We've got a packaging machine builder who leases its machines to contract packers. They want guides and stops to reset themselves at a format change. The machines move from site to site, get knocked, and are serviced by whoever is on shift. They need a positioning servo motor with flange, keyed shaft, holding brake and drive electronics in one unit. Plan on 3,000 a year, at a factory cost of about 350 euros.

It runs on 48 V DC: 300 W for up to a quarter of the time, 3,500 rpm, 0.48 N m continuously and 1.9 N m peak. A belt may pull 240 N sideways on the shaft, 16 mm in front of the flange. With the power off it must hold 1 N m. It should know its angle to 1 degree. Ambient is 0 to 45 °C, protection IP54. Keep it within 300 mm long including shaft and cable glands, 95 wide, 190 high and 4.5 kg.

Their frames take a 60 j6 centring ring, 2.5 mm high, and four M6 screws on a 75 mm circle; older frames go up to 82. The shaft end is 14 k6 x 30 with a 5 mm DIN 6885 keyway and an M5 centre thread. Some axes get a gearbox on the same flange, with a 3 mm locating pin, 4 mm long, 31.5 mm right of the shaft and 11 below, seen from the front. Earth lugs are M5. The network is PROFIBUS, and swapping a motor mustn't take the rest of the line off the bus. The 48 V rail has its own module for braking energy. A separate 24 V stays on after an emergency stop, and the motor must keep its position then. The stop button also opens an enable wire, which has to leave the motor dead and braked within 0.1 s, whatever the software does.

## Design

**What the axis asks of the motor**

3,500 rpm is 367 rad/s, so 300 W needs 300 / 367 = 0.82 N m. For a quarter of the time that heats the winding like 0.82 x √0.25 = 0.41 N m lasting. The continuous 0.48 N m therefore sets the heat, and 1.9 N m sets magnets and current.

The belt pulls 240 N at 16 mm before the flange face. With bearing centres 21.5 and 129 mm behind that face, the front bearing carries 240 x 145 / 107.5 = 324 N and the rear one 84 N.

**Direct drive, with the electronics on top**

A smaller motor at 7,000 rpm with a 2:1 gear would halve the motor torque, but it adds cost and backlash to an axis that must know its angle to 1 degree. The shaft is driven directly.

The electronics could sit behind the encoder. From shaft tip to the end of the encoder housing is already 248.5 mm, and the drive with its connection cover stands about 84.5 mm high, without the tower for its status light. In line that makes 333 mm against a limit of 300. On top of the encoder housing the same parts bring the whole unit to 172 mm of height, tower included.

**A stator that is its own housing**

The usual tube round a round stator costs one more machined part and a joint that heat must cross. At 70 mm outside, a 3 mm wall would leave 64 mm for the stack. I leave the tube out: 96 sheets of 0.5 mm electrical steel, 70 mm square with a rebate at each corner, are bonded and clamped between two end shields by four M4 x 130 screws. The cost target decides this.

The rebates give room for the M6 mounting screws. On the 75 circle a screw stands 26.5 mm from each centre line and the flange's seat starts at 20.9, so an 11 mm washer just fits. The slots run from the 75 to the 82 circle.

**Torque from 48 V**

The rotor is 36 mm across and 48 long. At peak the gap shear is 1.9 / (2π x 0.018² x 0.048) = 19 kPa, and 5 kPa continuously, which is modest for a motor cooled through its skin. Nine slots and six poles wind as simple tooth coils and keep the radial pull balanced; nine slots with eight poles would not.

Each tooth has 17 turns of 0.9 mm wire, 51 a phase. I expect 0.14 N m per ampere: 3.4 A at rated torque and about 13.5 A at peak. A phase has about 6.6 m of wire, 0.18 ohm cold, so the winding loses 3 x 3.4² x 0.18 = 6 W at rated torque, and about 9 W when hot. The voltage between two phases crests at about 42 V at 3,500 rpm, which leaves 6 V for the winding's own drop.

The magnets are 13.1 mm wide and crowned to reduce cogging. At full speed each pulls outward with 0.0119 x 367² x 0.0158 = 25 N, so a glass-fibre bandage backs up the bond.

**Shaft, bearings and seal**

The shaft is C45. Its highest plain stress is in the 14.6 mm grinding relief at the front bearing's shoulder: 8,750 N mm / 306 mm³ = 29 MPa in bending. The sharper circlip groove has 28 MPa. A notch factor of 3 makes that 87 MPa at most, against about 250 MPa of fatigue strength for C45. A 6002 bearing, held by circlips, locates the shaft. A 6001 at the rear floats against a wave washer, so that heat can lengthen the shaft. With 5.6 kN of dynamic rating, the front bearing calculates to about 25,000 hours at full speed and side load.

The lip seal runs on a ground 14.8 mm track, smaller than the bearing's 15 mm bore, so the ring passes without scoring it. A slit in the hub vents the space before the seal when a gearbox is fitted.

**Holding and knowing the angle**

A bought spring-applied brake of 1.1 N m sits behind the rear bearing. It is 50 mm across and passes between the tie screws.

An optical disc would need a cleaner space and finer alignment than 1 degree calls for. I put a 6 mm magnet on the shaft's tail, facing a 14-bit magnetic sensor. The magnet's face is 2.5 mm from the board, which leaves room for the chip and its air gap. Two dowels hold the chip within 0.25 mm of the axis.

**Five castings from simple dies**

At 3,000 a year, die-cast A380 beats milling from solid for both shields, the encoder housing, the drive housing and the cover. To hold the tool cost down, every die has two halves and no slides. Walls follow the draw; bearing seats, threads, cable holes, the gearbox pin's hole and at least one face of each joint are machined. The laminations are stamped, insulators and plug guide moulded, and gaskets die-cut.

The three flat joints have 1.6 mm sponge squeezed to 1 mm between metal stops. That 0.6 mm is more than the 0.4 mm by which sheet and castings can stray.

**A cover that unplugs**

All field wiring ends at the connection cover, on a terminal board inside and two earth bosses outside. Two captive screws and one plug free it, and the bus runs on through the cover while the motor is changed. The screw ears stand at 46 and 49 mm, so the cover fits one way only. A funnel takes its socket 4.5 mm before the pins do, which protects them from a hurried fitter.

Two EMC glands, one for the supply and one for the bus, bond the cable screens. Two further holes are plugged; where the bus goes on to another unit, one of them takes a gland for the outgoing cable. Phase, brake and encoder leads go up inside through a window between the housings. I expect winding and brake to reach about 115 °C, so these leads are insulated with ETFE.

**Stopping without software**

The enable wire is the only source of the 12 V that feeds the gate drivers of bridge and brake. Open it, and both lose their drive whatever the processor does. The logic can run from the separate 24 V and keeps counting. Braking energy goes back to the machine's module, so the unit needs no braking resistor.

**Assembly and service**

The rotor goes into the front shield, then the stator over it, then the rear shield and tie screws. The phase plug passes the rear shield's opening and a slit bush closes it. Brake, encoder hub and sensor board follow from behind. The leads are drawn through the window as the encoder housing closes, then drive housing, boards and cover go on from above.

**Check against the brief**

- 300 W, 0.48 and 1.9 N m, 3,500 rpm at 48 V: supported by calculation, to be tested. With the supply 20% low, no-load speed falls to about 3,100 rpm, short of 3,500. The builder has yet to say how far the rail sags; a deep sag calls for fewer turns and more current.
- 240 N side load: met, 87 MPa in the shaft with its notches, of about 250.
- Hold 1 N m: rated 1.1 N m, but not shown for a hot or worn brake; its order must guarantee 1 N m in that state. The brake cannot hold the 1.9 N m peak.
- Angle to 1 degree: to be tested.
- 0 to 45 °C and IP54: to be tested. A current model guards the winding; it has no sensor of its own.
- Size: met, 268 of 300 mm long over the glands, 83 of 95 wide, 172 of 190 high.
- Mass: met, at most 4.0 of 4.5 kg by estimate.
- Frame, shaft end and M5 earth points: met, with a 60 j6 ring 2.5 mm high, M6 slots from 75 to 82, a 14 k6 x 30 end with 5 mm keyway and M5 centre thread, and two M5 bosses.
- Gearbox pin: met. A cast hole would narrow to 3.1 mm at the pin's tip and leave 0.05 mm a side, less than a casting strays. The hole is therefore drilled from the solid at 3.5 mm, which gives (3.5 - 3) / 2 = 0.25 mm a side and costs one more machining step. It may stand 0.1 mm off its place, so 0.15 mm is left for the gearbox's own pin.
- PROFIBUS and a motor swap with the bus running: the layout allows it, to be tested.
- Position kept on 24 V: to be tested.
- Dead and braked in 0.1 s: designed for 50 ms, to be tested. It has one channel and is no certified safe torque off. One shorted part could leave the motor live or its brake open with a hand in the guides, so the stop button must also open the machine's contactor in the 48 V feed, on the supply's side of the braking module, which the turning motor still needs. How fast that alone stops the motor has to be tested before release.
- 350 euros: not costed; the parts list has to be priced before tools are ordered. The missing tube, slide-free dies and bought brake serve it.
- 3,000 a year: the dies and the lamination tool are chosen for it.
- Knocks and moves between sites: not shown; drop and vibration tests must follow once the flange corners are stronger.

Three more points stay open. To reach the 82 circle, the slots leave only 1.2 to 1.7 mm of metal at the flange corners, and a dropped motor can break one. Cutting the corner chamfer from 7 to 4 mm would add 3 / √2 = 2.1 mm. The bare stack will rust in damp rooms and needs a coat of paint, which isn't in the model yet. Without the machine's braking module the link voltage rises until the bridge shuts down at 60 V and the brake closes; this has to be tried with the module disconnected.

design.py (build123d, millimetres) builds the pieces and their assembly, and ends with product, the parts list, where each made piece names the folder of its shop programs. Its other words: bodies: what moves as one, the first standing still; joins: how the copies of a body hold; joints: a tree, each at 0 in the pose drawn; cables: drawn only; order: each copy with the way it comes from, and how far; show: about six seconds of the product at work; stands: false if it is held, hung or bolted down; mounted: what a wall, door or bench holds; part_of: the larger machine; in_place: wound, tied or threaded where it sits; yearly: how many are made in a year; spec: the ratings, loads, sizes and flows of such a product; drives: what moves each axis; tools: tool points with their payload; tolerances: datums, sizes and fits that matter, by piece. Part 1 of 3:

FILE: design.py
"""Positioning servo motor, 300 W, 48 V, with holding brake and its drive electronics on its back."""
import math
from functools import cache

from build123d import *


# The shaft runs along y; y = 0 is the flange face. Pieces of the motor have their z along the shaft, rearward, and their y up.
AXIS_Z = 36
STOCK = 0.5  # on cast faces that are machined
SHUT_OFF = 3  # draft where one half of a die reaches up into the other; no die has a slide
GASKET_T, GASKET_GAP, GASKET_RIM = 1.6, 1, 3.2  # closed-cell NBR sponge, what the metal stops leave of it, and its width; sheet, stops and cast faces stray 0.4 in all
PITCH = {3: 0.5, 4: 0.7, 5: 0.8, 16: 1.5}
CLEAR = {3: 3.4, 4: 4.5}
GRIP, BEARING_GRIP, SOFT_GRIP = 0.02, 0.005, 0.3  # interference of keys, dowels and plugs; of the bearings (k5); of soft pieces
MOUTH = 0.2  # chamfer beyond a thread's or hole's diameter
DRILL_POINT = 118

# Flange and front shield
FLANGE, FLANGE_T, FLANGE_CORNER, FLANGE_EDGE = 72, 9, 7, 0.7
PILOT_D, PILOT_H, PILOT_LEAD = 60, 2.5, 0.5  # centring ring 60 j6
SLOT_W, SLOT_R = 6.4, (37.5, 41)  # for M6, on circles of 75 to 82
HEAD_SEAT_AT, HEAD_SEAT_DEPTH = 20.9, 1.5  # the corners' backs, for M6 screws on washers ISO 7092 (11 across) on the circle of 75
RECESS_D, RECESS_DEPTH = 53, 8
HUB_D, HUB_FACE = 41, 3
SLIT_W, SLIT_DEPTH = 1.6, 2.5  # vents the room before the seal when a gearbox is fitted
INDEX_AT, INDEX_D, INDEX_DEPTH = (-31.5, -11), 3.5, 5  # for the locating pin of a gearbox
BODY, FRONT_LOBE, REAR_LOBE, BODY_DRAFT = 69.4, 40.8, 41, 0.8  # across the flats and across one flat of each shield, at the stack
REBATE_R, LOBE_R = 3.5, 1.5
FRONT_FLOOR, BELL_WALL, FRONT_HUB_END, FRONT_HUB_HOLE = 4, 2.8, 29, 26
ROOM_D, POCKET, POCKET_W, DOWEL_RIB = 54.6, 63.8, 35.6, 5.8  # room for the coil ends, and the pockets in the lobes
BOLT_FAR, BOLT_NEAR = 27.5, 14
TIES = [(sx * BOLT_FAR, sy * BOLT_NEAR) for sx, sy in ((1, 1), (-1, 1), (-1, -1), (1, -1))]
CUP_SCREWS = [(y, x) for x, y in TIES]
DOWELS = [(31.3, 0), (-30.5, 0)]  # uneven, so that the stack fits one way
DOWEL_D, DOWEL_L, DOWEL_DEPTH, DOWEL_DRILL = 3, 12, 6, 7
BOSS_D, BOSS_TIE, BOSS_CORE = 8.4, 5.5, 3  # bosses for M4, and the pin that cores them
TIE_L, TIE_BOSS, TIE_THREAD, TIE_DRILL, TIE_CORE = 130, 16.5, 7.6, 9, 12

# Bearings and seal: bore, outside, width, outside of the inner ring
FRONT_BEARING, FRONT_BEARING_Y = (15, 32, 9, 20.4), 17  # 6002 C3, located
REAR_BEARING, REAR_BEARING_Y = (12, 28, 8, 17.1), 125  # 6001 C3, floating
BORE_GROOVE_D, BORE_GROOVE_W, BORE_CLIP_T = 33.7, 1.3, 1.2  # DIN 472
BORE_GROOVE_RELIEF = 0.3  # the unloaded flank lies back under the bearing's chamfer, so that the clip rests on the ring and a gauge goes into the groove
SHAFT_GROOVE_D, SHAFT_GROOVE_W, SHAFT_CLIP_T = 14.3, 1.1, 1  # DIN 471
WAVE_OD, WAVE_ID, WAVE_T, WAVE_H, WAVE_PRESS = 27.6, 23, 0.35, 1.4, 0.3
SEAL_Y, SEAL_D, SEAL_W, SEAL_LIP_D, SEAL_GRIP = 7.8, 32.25, 7, 22, 0.3  # DIN 3760, with its press allowance, set to depth from the hub's face; the shaft widens its lip
TRACK_D, TRACK_END = 14.8, 14.3  # the lip's track lies under the bearing's seat, so that the ring passes without scoring it

# Stator: 9 slots, 6 poles
STACK_Y, SHEET_T, SHEETS = 42, 0.5, 96  # a sheet more or less holds the stack within 0.25
STACK_L = SHEETS * SHEET_T
STACK, STACK_LOBE = 70, 42
SLOTS, POLES = 9, 6
BORE_D, TIP_D, YOKE_D, TOOTH_W, SLOT_MOUTH = 37, 39.6, 51.2, 6, 2.4
DOWEL_PUNCH = 3.05
LINER_T = 0.25
CAP_T, CAP_H, CAP_WALL = 1.5, 7, 1.1
COIL_H, NEEDLE_GAP = 4.5, 1.2

# Rotor
CORE_D, CORE_BORE, MAGNET_D, ROTOR_D = 30, 18.1, 35.4, 36
MAGNET_W, MAGNET_CROWN = 13.1, 12  # narrow, crowned poles: they cog with 0.005 N m, and 0.01 at the ends of their tolerance (2% of the rated torque)
MAGNET_L = STACK_L - 0.6  # goes between the end plates of the shortest stack
RIB_W, RIB_H, GLUE = 2, 0.8, 0.05
TAB_W, TAB_H, GROOVE_W, GROOVE_DEPTH = 3.9, 1.5, 4, 1.7
PLATE_D, PLATE_T, PLATE_BORE, PLATE_LEAD = 34.5, 3, 18, 0.3

# Shaft: end 14 k6 x 30 with keyway DIN 6885 and centre thread DIN 332 D M5
END_D, END_L, END_LEAD = 14, 30, 0.6
KEYWAY_W, KEYWAY_L, KEYWAY_DEPTH, KEYWAY_Y, KEYWAY_TURN = 5 - GRIP, 22, 3, -16, -60  # 5 N9
CENTRE_D, CENTRE_THREAD, CENTRE_DRILL = 8.1, 12.5, 17
CORE_SEAT_D, COLLAR_D, COLLAR_L = 18.05, 21.5, 4  # the end plates are shrunk on, and the core is bonded on
FRONT_SHOULDER_D, REAR_SHOULDER_D, NECK_D, TAIL_D, TAIL_END = 19, 14.5, 10, 7.98, 182
LEAD, RELIEF_W, RELIEF_DEPTH = 0.4, 1.5, 0.2
TAIL_CENTRE_D = 3
BRAKE_KEY, BRAKE_KEY_L, BRAKE_KEY_DEPTH = 2, 8, 1.2  # DIN 6885
FLAT_L, FLAT_DEPTH = 5, 0.5

# Rear shield
REAR_Y = STACK_Y + STACK_L
REBATE_END, RUN_OUT_R = 43, 12  # the rebates sweep up into the shoulder
REAR_LAND, REAR_L, REAR_FLOOR = 47.5, 50, 45
SHOULDER_W, SHOULDER_H, SHOULDER_R = 82, BODY + 2 * REAR_LAND * math.tan(math.radians(BODY_DRAFT)), 2
FLARE_END, FLARE_SLOPE, FLARE_ROOT_R, FLARE_EDGE_R = 45.3, 50, 10, 3.5  # the sides flare out to the shoulder's width
SPIGOT_W, SPIGOT_H, SPIGOT_R = 73.8, 63.8, 4.2
HOLLOW_AT, HOLLOW_W, HOLLOW_H, HOLLOW_FLOOR = (27, 22.5), 11, 7, 44.5  # cored from behind, under each sweep
DIMPLE_X, DIMPLE_D, DIMPLE_FLOOR = 31.5, 6, 47  # cored from behind, under each dowel's rib
CUP_BOSS, CUP_FUNNEL = 38, 7  # a countersink leads each housing screw into its thread
REAR_HUB_D, REAR_HUB_Z, REAR_HOLE = 35, 34, 20  # the hole is bored with the bearing's seat, and centres the brake
BUSH_AT, BUSH_L, BUSH_W, BUSH_SLIT = 26.7, 16, 7.4, 1.4  # the phase plug passes the opening, and the slit bush is clipped over its leads
PHASE_AT, PHASE_D, PHASE_PITCH = 28, 2.2, 3.8

# Brake and encoder
BRAKE_Y = REAR_Y + REAR_L
BRAKE_D, BRAKE_L, BRAKE_PCD, BRAKE_BORE = 50, 35, 43, 16  # a slim servo brake, ordered with this pilot and hole pattern, that passes between the tie screws
BRAKE_PILOT_D, BRAKE_PILOT_H = REAR_HOLE - 0.02, 2.5
BRAKE_FLANGE, BRAKE_DISC, BRAKE_PLATE, BRAKE_GAP, BRAKE_SLEEVE = 3, 5, 3, 0.3, 5
BRAKE_HUB_FLATS, BRAKE_HUB_PLAY, BRAKE_HUB_L, BRAKE_HUB_BORE, BRAKE_LEAD_Z = 12, 0.06, 10, 8, 13.2  # the disc slides on a hexagon, and finds its own place
BRAKE_SCREWS, ENCODER_POSTS, ENCODER_DOWELS = (  # screws and dowels stand unevenly, so that brake and board fit one way
    [(BRAKE_PCD / 2 * math.cos(math.radians(a)), BRAKE_PCD / 2 * math.sin(math.radians(a))) for a in angles] for angles in ((30, 150, 280), (210, 330, 90), (0, 175)))
ENCODER_DOWEL_L, ENCODER_DOWEL_HOLE = 24, 3.1  # two dowels, bonded into the brake, hold the sensor within 0.25 of the axis
TIE_WRAP_Z, TIE_WRAP_W, TIE_WRAP_T, TIE_WRAP_HEAD, ENCODER_CABLE_D = 29, 2.5, 1, (3.4, 4.6, 4.2), 3  # straps the encoder's cable to the brake, clear of the housing screws
CARRIER_Y = BRAKE_Y + BRAKE_FLANGE + BRAKE_HUB_L
CARRIER_D, CARRIER_HEAD_D, CARRIER_NECK_L, CARRIER_L = 12, 15, 23, 34.5
CARRIER_DEPTH, CARRIER_DRILL, SET_SCREW_Z = 29.5, 30.2, 26
TARGET_D, TARGET_T, TARGET_POCKET_D = 6, 2.5, 6.1
ENCODER_POST_L, ENCODER_BOARD_D = 15, 52
ENCODER_Y = BRAKE_Y + BRAKE_L + ENCODER_POST_L

# Encoder housing: x, y, z as in the product, from the shaft's axis at its mouth
CUP_Y = REAR_Y + REAR_LAND + GASKET_GAP
CUP_TOP, CUP_DRAFT = 36, 0.6  # its sides and bottom carry on from the shoulder
CUP_L, CUP_DEPTH, CUP_SEAT = 80, 76, 78.8
CUP_ROOM_W, CUP_ROOM_H, CUP_ROOM_R = 73.4, 63.4, 4.5
CUP_MOUTH_W, CUP_MOUTH_H, CUP_MOUTH_R = 74, 64, 4
CUP_CHEEK_X, CUP_CHEEK_Z, CUP_CHEEK_RUN, CUP_CHEEK_R = 33.5, 23.5, 4, 2.3  # the upper corners are filled for the foot's screws
CUP_RIB_X, CUP_RIB_W, CUP_RIB_H = 25, 5, 3.5  # ribs that carry the housing screws' force to the rear shield
CUP_MOUTH_DEPTH = REAR_L - REAR_LAND - GASKET_GAP
SPOT_D, SEAL_RING = 8, (7, 4, 1)  # seat of a housing screw, and the bonded seal under its head
SLEEVE_L, SLEEVE_CORE_D = 20, 4  # sleeves keep the housing screws' tips within 1.5 of their threads

# Drive housing: from the middle of its underside
DRIVE_Y, DRIVE_Z = 178, AXIS_Z + CUP_TOP + GASKET_GAP
FOOT_W, FOOT_L, FOOT_T, FOOT_CORNER = 82, 87, 5.5, (8, 6.5)
FOOT_SCREWS = [(sx * 37, sy * 33.5) for sx, sy in ((1, 1), (-1, 1), (-1, -1), (1, -1))]
FOOT_THREAD, FOOT_DRILL, FOOT_STOP_D = 8, 11, 7.6
DRIVE_W, DRIVE_L, DRIVE_H, DRIVE_R, DRIVE_DRAFT = 66, 80.6, 36.2, 4, 1
DRIVE_ROOM_W, DRIVE_ROOM_L, DRIVE_FLOOR = 58, 72.6, 3.5
FINS, FIN_PITCH, FIN_T, FIN_KNEE, FIN_TOP_X = 8, 7.5, 3.4, 27.5, 36
LUG_D, LUG_Z, LUG_PAD_W, LUG_PAD_T = 12, 28.7, 17, 2
FRONT_LUG, REAR_LUG = 46, 49  # unequal, so that the cover fits one way
LUGS, COVER_SCREWS = [(FRONT_LUG, 0), (REAR_LUG, 180)], [(0, -FRONT_LUG), (0, REAR_LUG)]
LUG_SEAT_D, LUG_SEAT_DEPTH = 7.4, 1.8
REAR_RIB_W, REAR_RIB_Y = 14, 40.5  # under the rear lug, down to a notch in the foot
WINDOW_Y, WINDOW_W, WINDOW_L, WINDOW_R = -28.5, 24, 10, 2.5
COLLAR_T, COLLAR_H, COLLAR_PLAY, COLLAR_LEAD = 2, 3.3, 0.3, 0.3
PAD_Y, PAD_W, PAD_L, PAD_T, PAD_GAP = 1, 34, 16, 1, 0.8  # thermal pad under the bridge

# Boards, seen from their component side
BOARD_T, BOARD_HOLE, BOARD_R, BOARD_BOSS_D = 1.6, 3.2, 2, 8
BOARD_W, BOARD_FRONT, BOARD_REAR, CONTROL_FRONT = 54, -34, 34, -12.5
BOARD_POSTS = [(sx * 22.5, y) for y in (-8, 29.5) for sx in (1, -1)]
NOTCH_W, NOTCH_Y = 26, -22.5
POWER_Z, BOARD_POST_L = 8, 12
CONTROL_Z = POWER_Z + BOARD_T + BOARD_POST_L
TERMINAL_Z, TERMINAL_W, TERMINAL_FRONT, TERMINAL_REAR = 16.2, 56.6, -35.2, 15
TERMINAL_SCREWS = [(sx * 24.4, y) for y in (-31.3, -1) for sx in (1, -1)]
TERMINAL_THREAD, TERMINAL_DRILL, TERMINAL_BOSS_D = 5.5, 7, 8.3
# Connectors: poles, rows, pitch, hole, middle, turn
PHASE_PORT = (3, 1, 3.5, 1.9, (0, -17.2), 0)
BRAKE_PORT = (2, 1, 2, 0.75, (-19, -16.5), 0)
STACK_PORT = (13, 2, 2.54, 1, (0, 29.5), 0)
COVER_PORT = (12, 2, 2.54, 1, (0, -8), 0)
FEEDBACK_PORT = (6, 1, 2, 0.75, (21, 3.6), 90)
ENCODER_PORT = (6, 1, 2, 0.75, (9, 7), 0)
SUPPLY_PORT = (4, 1, 5.08, 1.3, (15.6, 9), 180)
BUS_PORT = (6, 1, 5.08, 1.3, (-11, 9), 180)
PIN_TAIL, SOCKET_H, HEADER_PIN, HEADER_OUT = 3, 8.5, 0.64, 6
MR30, PH = (4.5, 5.2, 9, 17, 0.6), (3.9, 4.5, 6, 8, 0.5)  # Amass and JST shrouds: length over the end pins, width, height, height with plug, wall
COVER_SOCKET_H = 13.6  # the live half: it ends 1 inside the cover's rim
GUIDE_H, GUIDE_WALL, GUIDE_DRAFT, FUNNEL, FUNNEL_H = 25, 1.4, 0.5, 2, 3  # takes the cover's socket 4.5 before the pins do
CLAMP_FRONT, CLAMP_BACK, CLAMP_H, CLAMP_WIRE_Z = 4, 3.6, 10, 3.6

# Connection cover: from the middle of its rim
COVER_Z = DRIVE_Z + DRIVE_H + GASKET_GAP
COVER_W, COVER_L, COVER_DRAFT, COVER_EDGE_R = 66, 80, 1.3, 2.5
EAVE_Z, RIDGE_Y, RIDGE_Z = 21.3, 6, 47.3
COVER_WALL, ROOF_T, GLAND_WALL = 3.4, 3, 5.8
TOWER_Y, TOWER_D, TOWER_Z, TOWER_SLOPE, TOWER_EDGE_R, TOWER_BLEND = -13, 26, 56.5, 33, 3, 3.5
EAR_D, EAR_H, EAR_PAD_H, EAR_SINK_D, EAR_SINK = 9.8, 9, 5.2, 7.4, 1.3
EAR_SPIGOT_D, EAR_SPIGOT_H = 6.9, 1.5  # their play lets the cover follow its socket
CAPTIVE_L, CAPTIVE_THREAD, CAPTIVE_WAIST, EAR_ROOM = 16, 6, 2.8, 6.3  # an undone screw's thread lies in the ear, under a thread that keeps it there
EARTH_X, EARTH_Y, EARTH_D, EARTH_TOP, EARTH_Z, EARTH_SLOPE = 27.5, -45, 11, 22.5, 10.4, 30
EARTH_REACH, EARTH_STRIP = 8, 0.2  # under each boss a low strip runs on down to the rim
PIMPLE_X, PIMPLE_Y, PIMPLE_D, PIMPLE_TOP, PIMPLE_R, PIMPLE_BLEND = 24.5, -34.5, 5, 27.5, 1.8, 0.6
GLAND_X, GLAND_D, GLAND_SPOT_D = 18.5, 16, 22.4  # M16 x 1.5
GLAND_ROWS = [(12, 39.2), (33.5, 38.6)]  # height and seat
LIGHT_D, LIGHT_HOLE, LIGHT_Z = 5, 5.1, 19

UP, DOWN = (Align.CENTER, Align.CENTER, Align.MIN), (Align.CENTER, Align.CENTER, Align.MAX)


def tan(degrees):
    return math.tan(math.radians(degrees))


def polar(radius, degrees):
    return radius * math.cos(math.radians(degrees)), radius * math.sin(math.radians(degrees))


def turned(points):
    """A solid of revolution about z from (radius, z) corners."""
    with BuildPart() as part:
        with BuildSketch(Plane.XZ):
            with BuildLine():
                Polyline(*points, close=True)
            make_face()
        revolve(axis=Axis.Z)
    return part.part


def ring(outer, inner, low, high):
    return turned([(inner / 2, low), (outer / 2, low), (outer / 2, high), (inner / 2, high)])


def point_of(d):
    return d / 2 / tan(DRILL_POINT / 2)


def core_of(d):
    return d - PITCH[d]


def drilled(d, depth, under=None, drill=None):
    """A hole down from z = 0 with a chamfered mouth; a thread or reamed seat has its smaller drilled hole under it."""
    wall = [(0, 0), (d / 2 + MOUTH, 0), (d / 2, -MOUTH), (d / 2, -depth)]
    if under is None:
        return turned([*wall, (0, -depth)])
    return turned([*wall, (under / 2, -depth), (under / 2, -drill), (0, -drill - point_of(under))])


def tapped(d, depth, drill):
    return drilled(d, depth, core_of(d), drill)


def dowel_hole():
    return drilled(DOWEL_D - GRIP, DOWEL_DEPTH, DOWEL_D - 0.2, DOWEL_DRILL)


def cored(d, low, high, draft):
    """A cone along z that is d across at low and narrows toward high."""
    return turned([(0, low), (d / 2, low), (d / 2 - abs(high - low) * tan(draft), high), (0, high)])


def cross(across, lobe, grow=0.0):
    """The motor's section: a square with a rebate along each corner."""
    with BuildSketch() as section:
        Rectangle(across + 2 * grow, lobe + 2 * grow)
        Rectangle(lobe + 2 * grow, across + 2 * grow)
        corners = section.vertices().sort_by_distance((0, 0, 0))
        fillet(corners[:4], REBATE_R - grow)
        fillet([v for v in section.vertices() if max(abs(v.X), abs(v.Y)) > across / 2 - 1], LOBE_R + grow)
    return section.sketch


def shield_room(depth):
    """The core of an end shield, from z = 0 up: eight-sided about the coil ends, with a pocket in each lobe and a rib for each dowel."""
    with BuildPart() as room:
        with BuildSketch() as section:
            Rectangle(POCKET, POCKET_W)
            Rectangle(POCKET_W, POCKET)
            RegularPolygon(ROOM_D / 2, 8, major_radius=False, rotation=22.5)
            fillet(section.vertices(), 2.2)
        extrude(amount=depth, taper=1.5)
        fillet(room.faces().sort_by(Axis.Z)[-1].edges(), 0.8)
        with BuildSketch(Plane.XY.offset(depth)):
            with PolarLocations(ROOM_D / 2 + DOWEL_RIB, 2):
                RectangleRounded(2 * DOWEL_RIB + 2 * depth * tan(1.2), DOWEL_RIB + 2 * depth * tan(1.2), 2.5)
        extrude(amount=-depth, taper=1.2, mode=Mode.SUBTRACT)
    return room.part


def lug(d, low, high, draft, reach):
    """A round-nosed boss about the origin, tied back to the wall that lies toward +y; it narrows toward high."""
    with BuildPart() as part:
        with BuildSketch(Plane.XY.offset(low)):
            Circle(d / 2)
            Rectangle(d, reach, align=(Align.CENTER, Align.MIN))
        extrude(amount=high - low, taper=draft)
    return part.part


def side_prism(points, width):
    """An outline in y and z, drawn out across x."""
    with BuildPart() as prism:
        with BuildSketch(Plane.YZ):
            with BuildLine():
                Polyline(*points, close=True)
            make_face()
        extrude(amount=width / 2, both=True)
    return prism.part


# ---------------------------------------------------------------- castings


@cache
def front_shield_casting():
    face = STACK_Y + STOCK
    with BuildPart() as shield:
        with BuildSketch(Plane.XY.offset(FLANGE_EDGE), mode=Mode.PRIVATE) as flange:
            Rectangle(FLANGE, FLANGE)
            chamfer(flange.vertices(), FLANGE_CORNER)
            fillet(flange.vertices(), 2)
        extrude(flange.sketch, amount=FLANGE_T - FLANGE_EDGE, taper=1.5)
        extrude(flange.sketch, amount=-FLANGE_EDGE - STOCK, taper=40)
        with BuildSketch(Plane.XY.offset(FLANGE_T)):
            add(cross(BODY, FRONT_LOBE, (STACK_Y - FLANGE_T) * tan(BODY_DRAFT)))
        extrude(amount=face - FLANGE_T, taper=BODY_DRAFT)
        add(cored(PILOT_D + 2 * STOCK + 0.4, -STOCK, -PILOT_H - STOCK, 3))
        with Locations(Location((0, 0, face), (0, 180, 0))):
            add(shield_room(face - FRONT_FLOOR), mode=Mode.SUBTRACT)
        hub, rim, crown = HUB_D / 2, RECESS_D / 2 + BELL_WALL - 0.6, RECESS_DEPTH + BELL_WALL
        with BuildSketch(Plane.XZ) as bell:  # wall behind the ring recess, and the hub
            Polygon((0, FRONT_FLOOR - 1), (rim, FRONT_FLOOR - 1), (rim - 0.8, crown), (hub + 0.3, crown), (hub - 0.4, FRONT_HUB_END), (0, FRONT_HUB_END), align=None)
            fillet(bell.vertices().filter_by(lambda v: v.X > 1 and v.Y > FRONT_FLOOR), 1.5)
        revolve(axis=Axis.Z)
        with Locations(*[Location((x, y, 0), (0, 0, turn)) for x, y in TIES for turn in (-90 if x > 0 else 90, 0 if y > 0 else 180)]):
            add(lug(BOSS_D, FRONT_FLOOR - 1, TIE_BOSS, 2, BOSS_TIE))
        with Locations(*[Location((x, y, 0), (0, 0, 90 if x > 0 else -90)) for x, y in TIES]):  # a web joins each boss to the wall behind the recess
            add(lug(BOSS_D, FRONT_FLOOR - 1, crown, 2, BOSS_D))
        with Locations(Location((*INDEX_AT, 0), (0, 0, -90))):  # keeps the pin's hole blind
            add(lug(INDEX_D + 4, FRONT_FLOOR - 1, INDEX_DEPTH + 2, 2, BOSS_TIE))
        with Locations(*TIES):
            add(cored(BOSS_CORE + 0.1, TIE_BOSS, TIE_BOSS - TIE_CORE, 2), mode=Mode.SUBTRACT)
        with BuildSketch(Plane.XZ) as recess:  # ring recess round the hub, and the cored bearing bore
            mouth, nose = -PILOT_H - STOCK, HUB_FACE - STOCK
            bore, floor = FRONT_BEARING[1] / 2 - 0.3, FRONT_BEARING_Y + FRONT_BEARING[2] - STOCK
            Polygon((0, mouth), (RECESS_D / 2, mouth), (RECESS_D / 2 - 0.9, RECESS_DEPTH), (hub + 0.4, RECESS_DEPTH), (hub, nose), (bore, nose),
                    (bore - (floor - nose) * tan(2), floor), (FRONT_HUB_HOLE / 2, floor), (FRONT_HUB_HOLE / 2 + 0.3, FRONT_HUB_END), (0, FRONT_HUB_END), align=None)
            fillet(recess.vertices().filter_by(lambda v: abs(v.Y - RECESS_DEPTH) < 0.01), 1.5)
        revolve(axis=Axis.Z, mode=Mode.SUBTRACT)
        with BuildSketch(Plane.XY.offset(FLANGE_T)):
            with GridLocations(FLANGE, FLANGE, 2, 2):
                RectangleRounded(FLANGE - 2 * HEAD_SEAT_AT, FLANGE - 2 * HEAD_SEAT_AT, REBATE_R - 0.5)
        extrude(amount=-HEAD_SEAT_DEPTH, taper=2, mode=Mode.SUBTRACT)
        with BuildSketch(Plane.XY.offset(FLANGE_T)):  # mounting slots along the diagonals
            with PolarLocations(sum(SLOT_R) / 2, 4, start_angle=45):
                SlotCenterToCenter(SLOT_R[1] - SLOT_R[0], SLOT_W + 0.7)
        extrude(amount=-FLANGE_T - STOCK, taper=2.2, mode=Mode.SUBTRACT)
        with BuildSketch(Plane.XY.offset(HUB_FACE - STOCK)):
            with Locations((0, (hub + bore) / 2)):
                Rectangle(SLIT_W + 0.3, hub - bore + 3)
        extrude(amount=SLIT_DEPTH + STOCK, taper=4, mode=Mode.SUBTRACT)
    return shield.part


def make_front_shield():
    seat, shoulder = FRONT_BEARING[1] / 2, FRONT_BEARING_Y + FRONT_BEARING[2]
    with BuildPart() as shield:
        add(front_shield_casting())
        add(turned([(FLANGE, 0), (PILOT_D / 2, 0), (PILOT_D / 2, PILOT_LEAD - PILOT_H), (PILOT_D / 2 - PILOT_LEAD, -PILOT_H), (HUB_D / 2 + 1, -PILOT_H), (HUB_D / 2 + 1, HUB_FACE),
                    (seat + PILOT_LEAD, HUB_FACE), (seat, HUB_FACE + PILOT_LEAD), (seat, shoulder), (0, shoulder), (0, -5), (FLANGE, -5)]), mode=Mode.SUBTRACT)
        add(ring(BORE_GROOVE_D, 0, FRONT_BEARING_Y - BORE_GROOVE_W, FRONT_BEARING_Y + BORE_GROOVE_RELIEF), mode=Mode.SUBTRACT)
        split(bisect_by=Plane.XY.offset(STACK_Y), keep=Keep.BOTTOM)
        with Locations(*[(x, y, TIE_BOSS) for x, y in TIES]):
            add(tapped(4, TIE_THREAD, TIE_DRILL), mode=Mode.SUBTRACT)
        with Locations(INDEX_AT):  # drilled from the solid, as a cast hole would narrow onto the pin
            add(turned([(0, 0), (INDEX_D / 2 + MOUTH, 0), (INDEX_D / 2, MOUTH), (INDEX_D / 2, INDEX_DEPTH), (0, INDEX_DEPTH + point_of(INDEX_D))]), mode=Mode.SUBTRACT)
        with Locations(*[(x, y, STACK_Y) for x, y in DOWELS]):
            add(dowel_hole(), mode=Mode.SUBTRACT)
    return shield.part


REAR_SEAT_FLOOR = REAR_BEARING_Y + REAR_BEARING[2] + WAVE_H - REAR_Y


def rear_rebate():
    """One rebate of the rear shield: its floor sweeps up into the shoulder's face."""
    with BuildPart() as rebate:
        with BuildSketch(Plane.XY.offset(-STOCK)):
            with Locations((REAR_LOBE / 2, REAR_LOBE / 2)):
                Rectangle(REAR_LOBE, REAR_LOBE, align=Align.MIN)
        extrude(amount=REBATE_END + STOCK, taper=BODY_DRAFT)
        fillet(rebate.edges().group_by(Axis.Z)[-1].sort_by(Axis.Y)[0], RUN_OUT_R)
        fillet(rebate.faces().sort_by(Axis.X)[0].edges().filter_by(lambda e: e.center().Z > 0 and e.center().Y < 1.2 * REAR_LOBE), REBATE_R)
    return rebate.part


@cache
def rear_shield_casting():
    land, back, lean = REAR_LAND + STOCK, REAR_L + STOCK, tan(BODY_DRAFT)
    with BuildPart() as shield:
        with BuildSketch(Plane.XZ) as plan:  # the sides flare out into the shoulder
            start = FLARE_END - (SHOULDER_W - SHOULDER_H) / 2 / tan(FLARE_SLOPE)
            half = [(BODY / 2 - STOCK * lean, -STOCK), (BODY / 2 + start * lean, start), (SHOULDER_W / 2 - 0.1, FLARE_END), (SHOULDER_W / 2, land)]
            Polygon(*half, *[(-x, z) for x, z in half[::-1]], align=None)
            fillet(plan.vertices().group_by(Axis.Y)[1], FLARE_ROOT_R)
            fillet(plan.vertices().group_by(Axis.Y)[-2], FLARE_EDGE_R)
        extrude(amount=SHOULDER_H, both=True)
        with BuildSketch(Plane.XY.offset(land)):
            Rectangle(2 * SHOULDER_W, BODY + 2 * land * lean)
        extrude(amount=-land - STOCK, taper=BODY_DRAFT, mode=Mode.INTERSECT)
        fillet(shield.edges().filter_by(lambda e: abs(e.center().Y) > 1 and e.bounding_box().size.Z > 0.1), SHOULDER_R)
        rebates = [rear_rebate(), mirror(rear_rebate(), Plane.YZ, mode=Mode.PRIVATE)]
        with PolarLocations(0, 2):
            add(rebates, mode=Mode.SUBTRACT)
        fillet(shield.edges(Select.NEW).filter_by(lambda e: e.center().Z > 0), LOBE_R)
        with BuildSketch(Plane.XY.offset(land)):
            RectangleRounded(SPIGOT_W + 2 * STOCK + 0.2, SPIGOT_H + 2 * STOCK + 0.2, SPIGOT_R + STOCK)
        extrude(amount=back - land, taper=3)
        with BuildPart(mode=Mode.SUBTRACT) as hollows:
            with BuildSketch(Plane.XY.offset(back)):
                with GridLocations(2 * HOLLOW_AT[0], 2 * HOLLOW_AT[1], 2, 2):
                    RectangleRounded(HOLLOW_W, HOLLOW_H, 2.5)
            extrude(amount=HOLLOW_FLOOR - back, taper=5)
            fillet(hollows.edges().group_by(Axis.Z)[0], 1.5)
            with PolarLocations(DIMPLE_X, 2):
                add(cored(DIMPLE_D, back, DIMPLE_FLOOR, 10))
        with Locations((0, 0, -STOCK)):
            add(shield_room(REAR_FLOOR + STOCK), mode=Mode.SUBTRACT)
        with Locations(*[Location((x, y, 0), (0, 180, 0 if y > 0 else 180)) for x, y in CUP_SCREWS]):
            add(lug(BOSS_D, -REAR_FLOOR - 1, -CUP_BOSS, 2, BOSS_TIE))
        with Locations(*CUP_SCREWS):
            add(cored(BOSS_CORE + 0.2, back, CUP_BOSS, 2), mode=Mode.SUBTRACT)
        hub = REAR_HUB_D / 2
        add(turned([(0, REAR_FLOOR), (hub + 1.5, REAR_FLOOR), (hub + 0.5, REAR_FLOOR - 1), (hub, REAR_HUB_Z), (0, REAR_HUB_Z)]))
        add(cored(REAR_BEARING[1] - 0.5, REAR_HUB_Z, REAR_SEAT_FLOOR - STOCK, 2), mode=Mode.SUBTRACT)
        add(cored(REAR_HOLE - 0.5, REAR_SEAT_FLOOR - STOCK, back, 3), mode=Mode.SUBTRACT)
        with BuildSketch(Plane.XY.offset(back)):  # way of the phase leads
            with Locations((0, BUSH_AT)):
                SlotOverall(BUSH_L + 0.3, BUSH_W + 0.3)
        extrude(amount=REAR_FLOOR - back, taper=3, mode=Mode.SUBTRACT)
    return shield.part


def make_rear_shield():
    seat, pilot = REAR_BEARING[1] / 2, REAR_HOLE / 2
    with BuildPart() as shield:
        add(rear_shield_casting())
        split(bisect_by=Plane.XY, keep=Keep.TOP)
        split(bisect_by=Plane.XY.offset(REAR_L), keep=Keep.BOTTOM)
        with BuildSketch(Plane.XY.offset(REAR_LAND)):  # gasket land round the spigot
            Rectangle(2 * BODY, 2 * BODY)
            RectangleRounded(SPIGOT_W, SPIGOT_H, SPIGOT_R, mode=Mode.SUBTRACT)
        extrude(amount=REAR_L - REAR_LAND, mode=Mode.SUBTRACT)
        chamfer(shield.faces().sort_by(Axis.Z)[-1].outer_wire().edges(), 0.3)
        add(turned([(0, REAR_HUB_Z), (seat + PILOT_LEAD, REAR_HUB_Z), (seat, REAR_HUB_Z + PILOT_LEAD), (seat, REAR_SEAT_FLOOR), (pilot, REAR_SEAT_FLOOR),
                    (pilot, REAR_L - PILOT_LEAD), (pilot + PILOT_LEAD, REAR_L), (0, REAR_L)]), mode=Mode.SUBTRACT)
        with Locations(*[Location((x, y, 0), (180, 0, 0)) for x, y in DOWELS]):
            add(dowel_hole(), mode=Mode.SUBTRACT)
        with Locations(*[(x, y, REAR_L) for x, y in TIES]):
            Cylinder(CLEAR[4] / 2, REAR_L - REAR_FLOOR + 1, align=DOWN, mode=Mode.SUBTRACT)
        with Locations(*[(x, y, REAR_L) for x, y in CUP_SCREWS]):
            CounterSinkHole(2, CUP_FUNNEL / 2, REAR_L - CUP_BOSS, counter_sink_angle=90)
        with Locations(*[(x, y, REAR_L) for x, y in BRAKE_SCREWS]):
            add(drilled(3, REAR_L - REAR_FLOOR + 1), mode=Mode.SUBTRACT)
    return shield.part


CUP_POSTS = [(x, y + DRIVE_Y - CUP_Y) for x, y in FOOT_SCREWS]
CUP_WINDOW_Y = WINDOW_Y + DRIVE_Y - CUP_Y


def window(grow):
    """The way of the leads from the motor into the drive."""
    with BuildSketch() as section:
        RectangleRounded(WINDOW_W + 2 * grow, WINDOW_L + 2 * grow, WINDOW_R + grow)
    return section.sketch


CUP_CAST_TOP = CUP_TOP + 0.3 + CUP_L * tan(CUP_DRAFT)  # at the mouth; the platform is milled level


def encoder_housing_room():
    x, z = CUP_ROOM_W / 2, CUP_ROOM_H / 2
    with BuildPart() as room:
        with BuildSketch(Plane.XZ.offset(STOCK)) as section:
            half = [(x, -z), (x, CUP_CHEEK_Z - CUP_CHEEK_RUN), (CUP_CHEEK_X, CUP_CHEEK_Z), (CUP_CHEEK_X, z)]
            Polygon(*half, *[(-u, v) for u, v in half[::-1]], align=None)
            fillet(section.vertices().group_by(Axis.Y)[-1], CUP_CHEEK_R)
            fillet(section.vertices().filter_by(lambda v: v.Y < CUP_CHEEK_Z + 1), CUP_ROOM_R)
        extrude(amount=-CUP_DEPTH - STOCK, taper=1)
        with BuildSketch(Plane.XZ.offset(-CUP_DEPTH)):
            with GridLocations(2 * CUP_RIB_X, CUP_ROOM_H, 2, 2):
                RectangleRounded(CUP_RIB_W + 2 * CUP_DEPTH * tan(1), 2 * CUP_RIB_H + 2 * CUP_DEPTH * tan(1), 2.2)
        extrude(amount=CUP_DEPTH + STOCK, taper=1, mode=Mode.SUBTRACT)
        fillet(room.edges(Select.NEW).filter_by(lambda e: e.length > CUP_DEPTH), 1)
        fillet(room.faces().sort_by(Axis.Y)[-1].edges(), 0.8)
        with Locations(*[Location((u, CUP_DEPTH - SLEEVE_L, v), (90, 0, 0 if v > 0 else 180)) for u, v in CUP_SCREWS]):
            add(lug(BOSS_D + 0.8, -SLEEVE_L - 1, 0, 1.5, BOSS_TIE), mode=Mode.SUBTRACT)
    return room.part


SLEEVE_MIDDLE = (CUP_DEPTH - SLEEVE_L + CUP_L) / 2


@cache
def encoder_housing_casting():
    with BuildPart() as cup:
        with BuildSketch(Plane.XZ.offset(STOCK)):
            with Locations((0, CUP_CAST_TOP)):
                Rectangle(SHOULDER_W, CUP_CAST_TOP + SHOULDER_H / 2, align=(Align.CENTER, Align.MAX))
        extrude(amount=-CUP_L - STOCK, taper=CUP_DRAFT)
        fillet(cup.edges().filter_by(lambda e: e.center().Y > 0 and e.center().Z < CUP_TOP), SHOULDER_R)
        add(encoder_housing_room(), mode=Mode.SUBTRACT)
        with Locations(*[Location((x, 0, z), (-90, 0, 0)) for x, z in CUP_SCREWS]):  # each sleeve is cored from both ends
            for end in (CUP_DEPTH - SLEEVE_L, CUP_L):
                add(cored(SLEEVE_CORE_D, end, SLEEVE_MIDDLE, 2), mode=Mode.SUBTRACT)
    return cup.part


def make_encoder_housing():
    with BuildPart() as cup:
        add(encoder_housing_casting())
        split(bisect_by=Plane.XY.offset(CUP_TOP), keep=Keep.BOTTOM)
        split(bisect_by=Plane.XZ, keep=Keep.BOTTOM)
        with BuildSketch(Plane.XZ):  # register for the rear shield's spigot, which stops on the ribs' ends
            RectangleRounded(CUP_MOUTH_W, CUP_MOUTH_H, CUP_MOUTH_R)
        extrude(amount=-CUP_MOUTH_DEPTH, mode=Mode.SUBTRACT)
        with BuildSketch(Plane.XY.offset(CUP_TOP)):  # takes the drive housing's collar
            with Locations((0, CUP_WINDOW_Y)):
                add(window(COLLAR_T + COLLAR_PLAY))
        extrude(amount=CUP_ROOM_H / 2 - CUP_TOP - 1, mode=Mode.SUBTRACT)
        chamfer(cup.edges(Select.LAST).group_by(Axis.Z)[-1], COLLAR_LEAD)
        with Locations(*[Location((x, CUP_SEAT, z), (-90, 0, 0)) for x, z in CUP_SCREWS]):
            Cylinder(SPOT_D / 2, 2, align=UP, mode=Mode.SUBTRACT)
            Cylinder(CLEAR[4] / 2, CUP_SEAT - CUP_DEPTH + SLEEVE_L + 1, align=DOWN, mode=Mode.SUBTRACT)
        with Locations(*[(x, y, CUP_TOP) for x, y in CUP_POSTS]):
            add(tapped(4, FOOT_THREAD, FOOT_DRILL), mode=Mode.SUBTRACT)
    return cup.part


LUG_UNDERSIDE = Plane((0, -FRONT_LUG, LUG_Z), z_dir=(0, tan(DRIVE_DRAFT), 1))  # square to the wall


def under_lug(width, face, keep):
    """What lies under a lug at -y, parted by a plane that leans out from y = -face at the foot's underside: TOP keeps the rib on the wall, BOTTOM the room before it."""
    with BuildPart() as part:
        with BuildSketch():
            with Locations((0, 3 - DRIVE_L / 2)):
                Rectangle(width + 2 * LUG_Z * tan(SHUT_OFF), 2 * LUG_D, align=(Align.CENTER, Align.MAX))
        extrude(amount=DRIVE_H, taper=SHUT_OFF)
        split(bisect_by=LUG_UNDERSIDE, keep=Keep.BOTTOM)
        split(bisect_by=Plane((0, -face, 0), z_dir=(0, 1, tan(SHUT_OFF))), keep=keep)
    return part.part


@cache
def drive_housing_casting():
    top, wall = DRIVE_H + STOCK, DRIVE_L / 2
    with BuildPart() as housing:
        with BuildSketch(Plane.XY.offset(FOOT_T)) as foot:  # the die parts at its upper edge
            x, y = FOOT_W / 2, FOOT_L / 2
            half = [(x - FOOT_CORNER[0], -y), (x, FOOT_CORNER[1] - y), (x, y - FOOT_CORNER[1]), (x - FOOT_CORNER[0], y)]
            Polygon(*half, *[(-u, -v) for u, v in half], align=None)
            fillet(foot.vertices(), 3)
            offset(amount=FOOT_T * tan(SHUT_OFF))
        extrude(amount=-FOOT_T, taper=SHUT_OFF)
        with BuildSketch(Plane.XY.offset(FOOT_T - 1)):
            RectangleRounded(DRIVE_W, DRIVE_L, DRIVE_R)
        extrude(amount=top - FOOT_T + 1, taper=DRIVE_DRAFT)
        with BuildPart(mode=Mode.PRIVATE) as fin:  # one pair, right through
            with BuildSketch(Plane.XY.offset(FOOT_T)):
                RectangleRounded(FOOT_W - 0.5, FIN_T, FIN_T / 2 - 0.4)
            extrude(amount=DRIVE_H - FOOT_T, taper=1.5)
            with BuildSketch(Plane.XZ):
                slope = (DRIVE_H - FIN_KNEE) / (x - 0.7 - FIN_TOP_X)
                half = [(x, 0), (x, DRIVE_H - slope * (x - FIN_TOP_X)), (FIN_TOP_X, DRIVE_H)]
                Polygon(*half, *[(-u, v) for u, v in half[::-1]], align=None)
            extrude(amount=FIN_T, both=True, mode=Mode.INTERSECT)
        with GridLocations(1, FIN_PITCH, 1, FINS):
            add(fin.part)
        fillet(housing.edges(Select.NEW).filter_by(lambda e: e.bounding_box().size.Z > DRIVE_H / 2), 1)
        for reach, turn in LUGS:
            with BuildPart(mode=Mode.PRIVATE) as nose:  # lug for the cover's screw; the front one stands on a pad
                with Locations((0, -reach)):
                    add(lug(LUG_D + 0.3, LUG_Z - 1, top, 1.5, reach - wall + 2))
                if reach == FRONT_LUG:
                    with BuildSketch(Plane.XY.offset(LUG_Z - 1)):
                        with Locations((0, -wall + 0.4)):
                            RectangleRounded(LUG_PAD_W, 2 * LUG_PAD_T, 1.5)
                    extrude(amount=top - LUG_Z + 1, taper=1.5)
                split(bisect_by=LUG_UNDERSIDE, keep=Keep.TOP)
                with Locations((0, -reach)):
                    add(cored(BOSS_CORE, top, LUG_Z - 1, 2), mode=Mode.SUBTRACT)
                    add(cored(LUG_SEAT_D - STOCK, top, DRIVE_H - LUG_SEAT_DEPTH + STOCK, 5), mode=Mode.SUBTRACT)
            add(nose.part, rotation=(0, 0, turn))
        add(under_lug(REAR_RIB_W, REAR_RIB_Y, Keep.TOP), rotation=(0, 0, 180))
        add(under_lug(REAR_RIB_W, REAR_RIB_Y, Keep.BOTTOM), rotation=(0, 0, 180), mode=Mode.SUBTRACT)
        with BuildPart(mode=Mode.SUBTRACT) as room:
            with BuildSketch(Plane.XY.offset(top)):
                RectangleRounded(DRIVE_ROOM_W, DRIVE_ROOM_L, 2.2)
            extrude(amount=DRIVE_FLOOR - top, taper=1.6)
            fillet(room.faces().sort_by(Axis.Z)[0].edges(), 1)
        with Locations(*[Location((x, y, 0), (0, 0, -90 if x > 0 else 90)) for x, y in BOARD_POSTS]):
            add(lug(BOARD_BOSS_D, DRIVE_FLOOR - 1, POWER_Z, 3, 7))
        with BuildSketch(Plane.XY.offset(DRIVE_FLOOR)):  # table that takes the bridge's heat, cored from below
            with Locations((0, PAD_Y)):
                RectangleRounded(PAD_W + 1.5, PAD_L + 1.5, 2)
        extrude(amount=POWER_Z - PAD_GAP - DRIVE_FLOOR, taper=5)
        fillet(housing.faces().filter_by(lambda f: abs(f.center().Z - DRIVE_FLOOR) < 0.01 and f.inner_wires())[0].inner_wires()[0].edges(), 1)
        with BuildSketch():
            with Locations((0, PAD_Y)):
                RectangleRounded(PAD_W - 4, PAD_L - 4, 2)
        extrude(amount=3, taper=10, mode=Mode.SUBTRACT)
        fillet(housing.faces(Select.LAST).filter_by(Plane.XY).sort_by(Axis.Z)[-1].edges(), 1)
        with BuildSketch():  # collar that locates it in the encoder housing
            with Locations((0, WINDOW_Y)):
                add(window(COLLAR_T))
        extrude(amount=-COLLAR_H, taper=3)
        with BuildSketch(Plane.XY.offset(DRIVE_FLOOR)):
            with Locations((0, WINDOW_Y)):
                add(window(0.15))
        extrude(amount=-DRIVE_FLOOR - COLLAR_H, taper=3, mode=Mode.SUBTRACT)
        with Locations(*FOOT_SCREWS):
            add(cored(FOOT_STOP_D, 0, -GASKET_GAP, 10))  # stops that set the gasket's squeeze
            add(cored(CLEAR[4] + 0.6, -GASKET_GAP, FOOT_T, 3), mode=Mode.SUBTRACT)
    return housing.part


def make_drive_housing():
    with BuildPart() as housing:
        add(drive_housing_casting())
        split(bisect_by=Plane.XY.offset(DRIVE_H), keep=Keep.BOTTOM)
        with Locations(*[(x, y, DRIVE_H) for x, y in COVER_SCREWS]):
            add(drilled(LUG_SEAT_D, LUG_SEAT_DEPTH), mode=Mode.SUBTRACT)
            Cylinder(2, DRIVE_H - LUG_Z + 1, align=DOWN, mode=Mode.SUBTRACT)
        with Locations(*[Location((x, y, 0), (180, 0, 0)) for x, y in BOARD_POSTS]):
            add(drilled(3, POWER_Z), mode=Mode.SUBTRACT)
    return housing.part


ROOF_SLOPE = math.degrees(math.atan2(RIDGE_Z - EAVE_Z, RIDGE_Y + COVER_L / 2))
EAR_FOOT = -GASKET_GAP - EAR_SPIGOT_H
GLANDS = [(sx * GLAND_X, seat, z) for z, seat in GLAND_ROWS for sx in (-1, 1)]


def hood(side, rear, roof, edge):
    """The cover's body, drawn in by a wall at the sides and front, one at the rear, and one under the roof."""
    with BuildPart() as part:
        with BuildSketch():
            with Locations((0, (side - rear) / 2)):
                Rectangle(COVER_W - 2 * side, COVER_L - side - rear)
        extrude(amount=RIDGE_Z - roof, taper=COVER_DRAFT)
        split(bisect_by=Plane((0, RIDGE_Y, RIDGE_Z), z_dir=(0, -tan(ROOF_SLOPE), 1)).offset(-roof), keep=Keep.BOTTOM)
        fillet(part.edges().filter_by(lambda e: e.center().Z > 1), edge)
    return part.part


def tower(wall, low, edge):
    """The round tower over the status light; its top falls toward the rear."""
    with BuildPart() as part:
        with Locations((0, TOWER_Y)):
            add(cored(TOWER_D - 2 * wall, low, TOWER_Z + TOWER_D / 2, 1.1 if not wall else 1.6))
        split(bisect_by=Plane((0, TOWER_Y, TOWER_Z), z_dir=(0, tan(TOWER_SLOPE), 1)).offset(-wall), keep=Keep.BOTTOM)
        fillet(part.faces().filter_by(GeomType.PLANE).sort_by(Axis.Z)[-1].edges(), edge)
    return part.part


def under_earth_boss():
    """The free room under an earth boss: up to its slanted underside, and back to the strip."""
    with BuildPart() as room:
        Box(2 * EARTH_D, 2 * EARTH_D, EARTH_TOP, align=UP)
        split(bisect_by=Plane((0, 0, EARTH_Z), z_dir=(0, tan(EARTH_SLOPE), 1)), keep=Keep.BOTTOM)
        split(bisect_by=Plane((0, -EARTH_Y - COVER_L / 2 - EARTH_STRIP, 0), z_dir=(0, 1, tan(SHUT_OFF))), keep=Keep.BOTTOM)
    return room.part


@cache
def connection_cover_casting():
    wall = COVER_L / 2
    with BuildPart() as cover:
        add(hood(0, 0, 0, COVER_EDGE_R))
        add(tower(0, EAVE_Z, TOWER_EDGE_R))
        fillet(cover.edges().filter_by(lambda e: EAVE_Z + 4 < e.center().Z < RIDGE_Z - 3 and math.dist(tuple(e.position_at(0.3))[:2], (0, TOWER_Y)) < TOWER_D / 2), TOWER_BLEND)
        with BuildPart(mode=Mode.PRIVATE) as pimple:
            add(cored(PIMPLE_D + 0.2, EAVE_Z, PIMPLE_TOP, 2.5))
            fillet(pimple.faces().sort_by(Axis.Z)[-1].edges(), PIMPLE_R)
        with Locations((PIMPLE_X, PIMPLE_Y), (-PIMPLE_X, PIMPLE_Y)):
            add(pimple.part)
        fillet(cover.edges(Select.NEW), PIMPLE_BLEND)
        with BuildPart(mode=Mode.PRIVATE) as earth:  # boss for a protective or bonding conductor
            add(lug(EARTH_D + 2 * EARTH_Z * tan(COVER_DRAFT), 0, EARTH_TOP, COVER_DRAFT, EARTH_REACH))
            fillet(earth.faces().sort_by(Axis.Z)[-1].edges(), 0.8)
            add(cored(core_of(5) - 0.2, EARTH_TOP, EARTH_Z + 2, 2.5), mode=Mode.SUBTRACT)
            add(under_earth_boss(), mode=Mode.SUBTRACT)
        with Locations((EARTH_X, EARTH_Y), (-EARTH_X, EARTH_Y)):
            add(earth.part)
        for reach, turn in LUGS:
            with BuildPart(mode=Mode.PRIVATE) as ear:
                with Locations((0, -reach)):
                    add(lug(EAR_D, 0, EAR_H, 1.5, reach - wall + 2))
                    add(cored(EAR_D, 0, -GASKET_GAP, 5))  # stop that sets the gasket's squeeze
                    add(cored(EAR_SPIGOT_D, -GASKET_GAP, EAR_FOOT, 5))
                    add(cored(EAR_SINK_D + 0.2, EAR_H, EAR_H - EAR_SINK, 4), mode=Mode.SUBTRACT)
                    add(cored(CLEAR[4] - 0.3, EAR_FOOT, EAR_FOOT + EAR_ROOM, 2.5), mode=Mode.SUBTRACT)
            add(ear.part, rotation=(0, 0, turn))
        with BuildPart() as pad:
            with BuildSketch():
                with Locations((0, -wall)):
                    RectangleRounded(LUG_PAD_W - 0.4, 2 * LUG_PAD_T - 0.8, 1.4)
            extrude(amount=EAR_PAD_H, taper=1.5)
            fillet(pad.faces().sort_by(Axis.Z)[-1].edges(), 1)
        add(hood(COVER_WALL, GLAND_WALL, ROOF_T, 1.5), mode=Mode.SUBTRACT)
        add(tower(ROOF_T, EAVE_Z, 1.5), mode=Mode.SUBTRACT)
        with BuildSketch():  # between the glands the rear wall is as thin as the others
            with Locations((0, wall - GLAND_WALL - 1)):
                RectangleRounded(GLAND_X - 5, 2 * (GLAND_WALL - COVER_WALL + 1), 2.5)
        extrude(amount=RIDGE_Z - 2 * ROOF_T, taper=COVER_DRAFT, mode=Mode.SUBTRACT)
        with BuildPart():  # bosses for the terminal board, tied to the side walls
            for x, y in TERMINAL_SCREWS:
                with Locations(Location((x, y, 0), (0, 180, 90 if x > 0 else -90))):
                    add(lug(TERMINAL_BOSS_D, -RIDGE_Z, -TERMINAL_Z, 1.5, 7))
            add(hood(1.5, 1.5, 1.5, 1.5), mode=Mode.INTERSECT)
        with Locations((0, TOWER_Y)):
            add(cored(LIGHT_HOLE + 0.5, TOWER_Z - 6, TOWER_Z + 3, 2), mode=Mode.SUBTRACT)
    return cover.part

def make_connection_cover():
    with BuildPart() as cover:
        add(connection_cover_casting())
        with Locations(*[(x, y, EAR_FOOT) for x, y in COVER_SCREWS]):
            Cylinder(CLEAR[4] / 2, EAR_ROOM, align=UP, mode=Mode.SUBTRACT)
            Cylinder(2, EAR_H - EAR_FOOT, align=UP, mode=Mode.SUBTRACT)
        with Locations((EARTH_X, EARTH_Y, EARTH_TOP), (-EARTH_X, EARTH_Y, EARTH_TOP)):
            add(drilled(5, EARTH_TOP - EARTH_Z + 2), mode=Mode.SUBTRACT)
        with Locations(*[Location((x, y, TERMINAL_Z), (180, 0, 0)) for x, y in TERMINAL_SCREWS]):
            add(tapped(3, TERMINAL_THREAD, TERMINAL_DRILL), mode=Mode.SUBTRACT)
        with Locations(*[Location(at, (-90, 0, 0)) for at in GLANDS]):
            Cylinder(GLAND_SPOT_D / 2, 2, align=UP, mode=Mode.SUBTRACT)
            Cylinder(GLAND_D / 2, GLAND_WALL + 1, align=DOWN, mode=Mode.SUBTRACT)
    return cover.part


# ---------------------------------------------------------------- stator


def slot(inset=0.0):
    """One winding slot, on +x."""
    half = 180 / SLOTS
    apex = (TOOTH_W / 2 + inset) / math.sin(math.radians(half))
    with BuildSketch() as section:
        Circle(YOKE_D / 2 - inset)
        Circle(TIP_D / 2 + inset, mode=Mode.SUBTRACT)
        Polygon((apex, 0), (apex + YOKE_D, -YOKE_D * tan(half)), (apex + YOKE_D, YOKE_D * tan(half)), align=None, mode=Mode.INTERSECT)
        fillet(section.vertices().filter_by(lambda v: abs(v.Y) > 1), 0.8 - inset)
    return section.sketch


def make_stator_lamination():
    with BuildPart() as sheet:
        with BuildSketch():
            add(cross(STACK, STACK_LOBE))
            Circle(BORE_D / 2, mode=Mode.SUBTRACT)
            with PolarLocations(0, SLOTS, start_angle=180 / SLOTS):
                add(slot(), mode=Mode.SUBTRACT)
            with PolarLocations(TIP_D / 2, SLOTS, start_angle=180 / SLOTS):
                Rectangle(4, SLOT_MOUTH, mode=Mode.SUBTRACT)
            with Locations(*TIES):
                Circle(CLEAR[4] / 2, mode=Mode.SUBTRACT)
            with Locations(*DOWELS):
                Circle(DOWEL_PUNCH / 2, mode=Mode.SUBTRACT)
        extrude(amount=SHEET_T)
    return sheet.part


def make_slot_liner():
    with BuildPart() as liner:
        with BuildSketch():
            add(slot())
            add(slot(LINER_T), mode=Mode.SUBTRACT)
            with Locations((TIP_D / 2, 0)):
                Rectangle(4, SLOT_MOUTH, mode=Mode.SUBTRACT)
        extrude(amount=STACK_L / 2 + CAP_T, both=True)
    return liner.part


def make_coil_insulator():
    inner, tip, yoke, lean = BORE_D / 2 + 0.1, TIP_D / 2 - 0.05, YOKE_D / 2 + 0.05, 0.1
    outer = yoke + CAP_WALL
    with BuildPart() as cap:
        add(turned([(inner, 0), (outer, 0), (outer - lean, CAP_H), (yoke + lean, CAP_H), (yoke, CAP_T), (tip, CAP_T), (tip - lean, CAP_H), (inner + lean, CAP_H)]))
        with BuildSketch():
            with PolarLocations(0, SLOTS, start_angle=180 / SLOTS):
                add(slot())
        extrude(amount=CAP_T, mode=Mode.SUBTRACT)
        with BuildSketch(Plane.XY.offset(CAP_H)):  # the winding needle passes between the tooth shields
            with PolarLocations(TIP_D / 2, SLOTS, start_angle=180 / SLOTS):
                Rectangle(4, SLOT_MOUTH + 0.3)
        extrude(amount=-CAP_H, taper=1.2, mode=Mode.SUBTRACT)
    return cap.part


def make_coil():  # its turns as one solid
    inside = STACK_L + 2 * CAP_T
    with BuildPart() as coil:
        for x in (BORE_D / 2, YOKE_D / 2):
            with BuildSketch(Plane.YZ.offset(x)):
                RectangleRounded(2 * x * tan(180 / SLOTS) - NEEDLE_GAP, inside + 2 * COIL_H, COIL_H)
        loft()
        add(ring(YOKE_D - 1.1, TIP_D + 1.1, -inside, inside), mode=Mode.INTERSECT)
        Box(2 * YOKE_D, TOOTH_W + 2 * LINER_T, inside, mode=Mode.SUBTRACT)
    return coil.part


def make_lead_bush():
    with BuildPart() as bush:
        with BuildSketch():
            SlotOverall(BUSH_L + 0.3 + 2 * SOFT_GRIP, BUSH_W + 0.3 + 2 * SOFT_GRIP)
        extrude(amount=REAR_FLOOR - REAR_L, taper=3)
        with BuildSketch():
            with Locations((0, PHASE_AT - BUSH_AT)), GridLocations(PHASE_PITCH, 1, 3, 1):
                Circle(PHASE_D / 2)
                Rectangle(BUSH_SLIT, BUSH_W, align=(Align.CENTER, Align.MIN))
        extrude(amount=REAR_FLOOR - REAR_L, mode=Mode.SUBTRACT)
    return bush.part


# ---------------------------------------------------------------- rotor

COLLAR_END = STACK_Y - PLATE_T
CORE_SEAT_END = REAR_Y + PLATE_T + 1
BRAKE_HUB_Y = BRAKE_Y + BRAKE_FLANGE
BRAKE_KEY_Y = BRAKE_HUB_Y + RELIEF_W + 0.5 + BRAKE_KEY_L / 2
SHAFT_GROOVE_Y = FRONT_BEARING_Y - SHAFT_GROOVE_W


def shaft_outline(stock=0.0):
    """(radius, y) from the drive end to the tail, without grooves; stock lies on the ground seats."""
    end, track, front, core, rear, tail = (d / 2 + stock for d in (END_D, TRACK_D, FRONT_BEARING[0] + BEARING_GRIP, CORE_SEAT_D, REAR_BEARING[0] + BEARING_GRIP, TAIL_D))
    shoulder, collar, behind, neck = FRONT_SHOULDER_D / 2, COLLAR_D / 2, REAR_SHOULDER_D / 2, NECK_D / 2
    seat_end, rear_end = FRONT_BEARING_Y + FRONT_BEARING[2], REAR_BEARING_Y + REAR_BEARING[2] + 1
    return [(END_D / 2 - END_LEAD, -END_L), (end, END_LEAD + stock - END_L), (end, -0.5), (track, 0.5), (track, TRACK_END), (front, TRACK_END + LEAD),
            (front, seat_end), (shoulder, seat_end), (shoulder, COLLAR_END - COLLAR_L - 2), (collar, COLLAR_END - COLLAR_L), (collar, COLLAR_END), (core, COLLAR_END), (core, CORE_SEAT_END),
            (behind, CORE_SEAT_END + 3), (behind, REAR_BEARING_Y), (rear, REAR_BEARING_Y), (rear, rear_end), (neck, rear_end + 3), (neck, BRAKE_HUB_Y),
            (tail, BRAKE_HUB_Y), (tail, TAIL_END - LEAD - stock), (TAIL_D / 2 - LEAD, TAIL_END)]


# Diameter, start and width of the circlip's groove and of the wheel's reliefs at the shoulders
SHAFT_GROOVES = [(SHAFT_GROOVE_D, SHAFT_GROOVE_Y, SHAFT_GROOVE_W), (FRONT_BEARING[0] - 2 * RELIEF_DEPTH, FRONT_BEARING_Y + FRONT_BEARING[2] - RELIEF_W, RELIEF_W),
                 (PLATE_BORE - 2 * RELIEF_DEPTH, COLLAR_END, SHAFT_GROOVE_W), (REAR_BEARING[0] - 2 * RELIEF_DEPTH, REAR_BEARING_Y, RELIEF_W),
                 (BRAKE_HUB_BORE - 2 * RELIEF_DEPTH, BRAKE_HUB_Y, RELIEF_W)]
# Width, middle, length, and height of the floor over the axis: drive keyway, groove for the laminations' tabs, brake keyway
SHAFT_KEYWAYS = [(KEYWAY_W, KEYWAY_Y, KEYWAY_L, END_D / 2 - KEYWAY_DEPTH),
                 (GROOVE_W, STACK_Y + STACK_L / 2 + 3.5, STACK_L + 11, PLATE_BORE / 2 - GROOVE_DEPTH),
                 (BRAKE_KEY - GRIP, BRAKE_KEY_Y, BRAKE_KEY_L, BRAKE_HUB_BORE / 2 - BRAKE_KEY_DEPTH)]
FLAT_AT = BRAKE_HUB_BORE / 2 - FLAT_DEPTH


def make_shaft():
    cone = (CENTRE_D - 5) / 2 / tan(30)
    with BuildPart() as shaft:
        add(turned([(0, CENTRE_DRILL + point_of(core_of(5)) - END_L), (core_of(5) / 2, CENTRE_DRILL - END_L), (core_of(5) / 2, CENTRE_THREAD - END_L),
                    (2.5, CENTRE_THREAD - END_L), (2.5, cone - END_L), (CENTRE_D / 2, -END_L), *shaft_outline(),
                    (TAIL_CENTRE_D / 2, TAIL_END), (0, TAIL_END - TAIL_CENTRE_D / 2 / tan(30))]))
        for d, start, width in SHAFT_GROOVES:
            add(ring(2 * COLLAR_D, d, start, start + width), mode=Mode.SUBTRACT)
        for width, middle, length, floor in SHAFT_KEYWAYS:
            with BuildSketch(Plane.ZX.offset(floor)):
                with Locations((middle, 0)):
                    SlotOverall(length, width)
            extrude(amount=END_D, mode=Mode.SUBTRACT)
        with Locations((0, FLAT_AT, TAIL_END)):
            Box(TAIL_D, TAIL_D, FLAT_L, align=(Align.CENTER, Align.MIN, Align.MAX), mode=Mode.SUBTRACT)
    return shaft.part


def make_keyway_guard():
    floor = END_D / 2 - KEYWAY_DEPTH
    with BuildPart() as guard:
        with BuildSketch():
            SlotOverall(KEYWAY_L, KEYWAY_W + SOFT_GRIP)
        extrude(amount=KEYWAY_DEPTH)
        with Locations(Location((0, 0, -floor), (0, 90, 0))):
            Cylinder(END_D / 2, 2 * KEYWAY_L, mode=Mode.INTERSECT)
    return guard.part


def make_rotor_lamination():
    with BuildPart() as sheet:
        with BuildSketch():
            Circle(CORE_D / 2)
            with PolarLocations(CORE_D / 2, POLES, start_angle=180 / POLES):  # ribs between the magnets
                RectangleRounded(2 * RIB_H, RIB_W, 0.3)
            Circle(CORE_BORE / 2, mode=Mode.SUBTRACT)
            with Locations((0, CORE_BORE / 2)):  # tab in the shaft's groove
                RectangleRounded(TAB_W, 2 * TAB_H, 0.3)
        extrude(amount=SHEET_T)
    return sheet.part


def make_rotor_end_plate():
    bore, rim, c = PLATE_BORE / 2, PLATE_D / 2, PLATE_LEAD
    return turned([(bore + c, 0), (rim - c, 0), (rim, c), (rim, PLATE_T - c), (rim - c, PLATE_T), (bore + c, PLATE_T), (bore, PLATE_T - c), (bore, c)])


def make_magnet():
    with BuildPart() as magnet:
        with BuildSketch():
            with Locations((MAGNET_D / 2 - MAGNET_CROWN, 0)):
                Circle(MAGNET_CROWN)
            Circle(CORE_D / 2 + GLUE, mode=Mode.SUBTRACT)
            Rectangle(2 * MAGNET_D, MAGNET_W, mode=Mode.INTERSECT)
        extrude(amount=MAGNET_L / 2, both=True)
    return magnet.part
